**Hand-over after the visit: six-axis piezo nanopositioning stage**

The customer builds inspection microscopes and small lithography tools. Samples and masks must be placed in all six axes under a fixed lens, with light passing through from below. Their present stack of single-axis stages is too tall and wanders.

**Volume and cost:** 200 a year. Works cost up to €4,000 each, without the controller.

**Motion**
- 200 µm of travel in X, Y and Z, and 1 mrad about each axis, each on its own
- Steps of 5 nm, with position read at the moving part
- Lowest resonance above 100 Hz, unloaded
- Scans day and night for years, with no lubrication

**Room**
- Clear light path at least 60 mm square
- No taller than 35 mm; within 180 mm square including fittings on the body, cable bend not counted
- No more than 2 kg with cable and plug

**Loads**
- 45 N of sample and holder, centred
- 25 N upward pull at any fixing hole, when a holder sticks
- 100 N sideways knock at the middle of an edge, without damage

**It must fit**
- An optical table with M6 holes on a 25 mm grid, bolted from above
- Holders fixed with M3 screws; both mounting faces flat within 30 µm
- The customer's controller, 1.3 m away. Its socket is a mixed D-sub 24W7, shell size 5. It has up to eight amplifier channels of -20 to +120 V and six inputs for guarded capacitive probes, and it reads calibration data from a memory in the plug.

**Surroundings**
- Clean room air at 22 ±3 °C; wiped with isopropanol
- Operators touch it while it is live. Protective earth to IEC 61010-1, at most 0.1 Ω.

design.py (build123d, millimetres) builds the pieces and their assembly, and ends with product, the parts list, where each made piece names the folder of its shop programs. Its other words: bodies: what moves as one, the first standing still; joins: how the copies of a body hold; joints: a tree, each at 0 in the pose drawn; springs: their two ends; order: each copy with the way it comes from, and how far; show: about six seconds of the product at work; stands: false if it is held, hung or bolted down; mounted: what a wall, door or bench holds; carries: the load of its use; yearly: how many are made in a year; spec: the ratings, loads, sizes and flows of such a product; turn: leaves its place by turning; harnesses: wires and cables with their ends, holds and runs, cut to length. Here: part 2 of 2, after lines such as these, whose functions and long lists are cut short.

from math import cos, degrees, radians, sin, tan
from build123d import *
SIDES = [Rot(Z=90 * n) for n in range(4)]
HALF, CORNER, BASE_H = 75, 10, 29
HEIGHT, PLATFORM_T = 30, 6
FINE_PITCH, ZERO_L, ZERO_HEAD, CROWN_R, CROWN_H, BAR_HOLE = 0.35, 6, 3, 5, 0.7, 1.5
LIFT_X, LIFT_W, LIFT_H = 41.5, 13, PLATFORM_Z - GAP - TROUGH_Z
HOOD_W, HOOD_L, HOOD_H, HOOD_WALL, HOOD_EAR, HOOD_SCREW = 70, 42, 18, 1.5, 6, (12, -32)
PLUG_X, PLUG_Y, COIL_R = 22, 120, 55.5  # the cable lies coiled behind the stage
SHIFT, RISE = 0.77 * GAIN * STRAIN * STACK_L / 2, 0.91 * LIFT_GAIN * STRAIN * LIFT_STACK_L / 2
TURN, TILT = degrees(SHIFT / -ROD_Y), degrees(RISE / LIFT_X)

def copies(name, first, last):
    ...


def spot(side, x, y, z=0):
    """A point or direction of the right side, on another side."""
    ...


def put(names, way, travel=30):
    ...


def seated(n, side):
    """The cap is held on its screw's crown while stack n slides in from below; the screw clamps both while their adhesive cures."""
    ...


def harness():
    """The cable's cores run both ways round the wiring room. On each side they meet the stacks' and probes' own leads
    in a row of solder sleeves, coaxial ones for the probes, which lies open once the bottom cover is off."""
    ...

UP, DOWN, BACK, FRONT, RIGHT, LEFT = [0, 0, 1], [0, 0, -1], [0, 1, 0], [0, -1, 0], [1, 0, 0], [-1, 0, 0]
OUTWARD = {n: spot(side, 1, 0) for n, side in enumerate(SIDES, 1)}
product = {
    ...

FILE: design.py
    "order": [
        {"put": ["Base-1"]}, put(copies("Stop pin", 1, 4) + copies("Dowel", 1, 8), UP),
        *[step for (n, out), side in zip(OUTWARD.items(), SIDES) for step in (
            {"group": f"jack {n}", "steps": [{"put": [f"Barrel nut-{n}"]}, put([f"Zero screw-{n}"], spot(side, 0, -1))]},
            put([f"@jack {n}"], out), *seated(n, side), put([f"Return spring-{n}"], out), put([f"Preload set screw-{n}"], out),
            {"group": f"lift {n}", "steps": [
                {"put": [f"Lift lever-{n}"]},
                {"put": [f"Zero screw-{n + 4}"], "path": [spot(side, 0, -ZERO_L), [0, 0, -30]]}, *seated(n + 4, side)]},
            put([f"@lift {n}"], UP), put(copies("Post screw", 2 * n - 1, 2 * n), UP))],
        put(copies("Lift spring", 1, 4), UP), put(copies("Preload screw", 1, 4), UP),
        put(copies("Floor probe", 1, 3) + copies("Side probe", 1, 3), UP),
        put(["Bond screw-1"], DOWN), put(["Cable gland-1"], BACK),
        {"group": "plug", "steps": [{"put": ["Plug-1"]}, put(["ID board-1"], UP), put(["Plug hood-1"], DOWN), put(["Plug hood-2"], UP),
                                    put(["Hood screw-1"], UP), put(["Hood screw-2"], DOWN)]}, put(["@plug"], UP),
        # Before the platform ties them together, the zero screws centre the inner frame, by a feeler beside each lug,
        # and level the four pads, against a dial gauge, with the springs on and 50 V on the stacks
        {"group": "platform", "steps": [{"put": ["Platform-1"]}, put(copies("Sensor target", 1, 3), DOWN),
                                        put(copies("Target screw", 1, 6), DOWN)]},
        put(["@platform"], UP), put(copies("Platform screw", 1, 8), UP),
        # With 50 V on the stacks and half the rated load on the platform, the zero screws are set by the probes' readings
        *[put([f"Lock screw-{n}"], out) for n, out in OUTWARD.items()], put(copies("Lock screw", 5, 8), DOWN),
        # With the pads held at that zero, each stop screw is run up to its seat and backed off by the stop gap
        put(copies("Stop screw", 1, 4), DOWN),
        *[step for n, out in OUTWARD.items() for step in (
            put([f"Side cover-{n}"], out, 8), put(copies("Cover screw", 4 * n - 3, 4 * n), out, 8))],
        put(["Bottom cover-1"], DOWN), put(copies("Cover screw", 17, 24), DOWN),
        *[put([name], BACK, 10) for name in ("Safety washer-1", "Earth washer-1", "Earth washer-2", "Safety washer-2", "Earth screw-1")],
    ],
    "show": [{"move": move, "seconds": 0.75} for move in (
        {"x": SHIFT}, {"x": -SHIFT}, {"x": 0, "y": SHIFT}, {"y": -SHIFT}, {"y": 0, "z": RISE}, {"z": -RISE},
        {"z": 0, "angle.tilt": TILT / 2, "angle.lean": TILT / 2, "angle.turn": TURN},
        {"angle.tilt": 0, "angle.lean": 0, "angle.turn": 0})],
    "harnesses": [harness()],
    "carries": [{"on": ["Platform-1"], "newtons": 50}],
    "stands": False,
    "mounted": ["Base-1"],
    "spec": {
        "size": [2 * HALF, HALF + PLUG_Y + HOOD_W / 2, HEIGHT],  # the stage is 150 square; the plug lies behind it
        "grams": 1450, "ip": 20,
        "volts": 120,  # -20 to 120 V from the controller's current-limited amplifiers, and no mains
        "watts": 85,  # drawn from the amplifiers at the fastest scan; about 4 W of it warms the stacks
        # The zero drifts 7 um/K. Spare stroke covers 5 K, and the controller's sensor zero 30 K, within the gaps and the probes' range;
        # for work beyond that, the zero screws are set anew.
        "range_c": [-20, 80],
        "mates": [["Base-1", "holes 125"], ["Platform-1", "M3"]],
        # The motor of each axis is its stacks, which work through the flexure levers
        "work": [{"drive": axis, "by": "motor", "out": axis, "travel": 0.2} for axis in "xyz"],
        "loads": [{"on": "Platform-1", "newtons": 30, "way": UP, "at": [LIFT_X, 0, HEIGHT]},
                  {"on": "Platform-1", "newtons": 120, "way": LEFT, "at": [LIFT_X, 0, HEIGHT]}],
    },
}
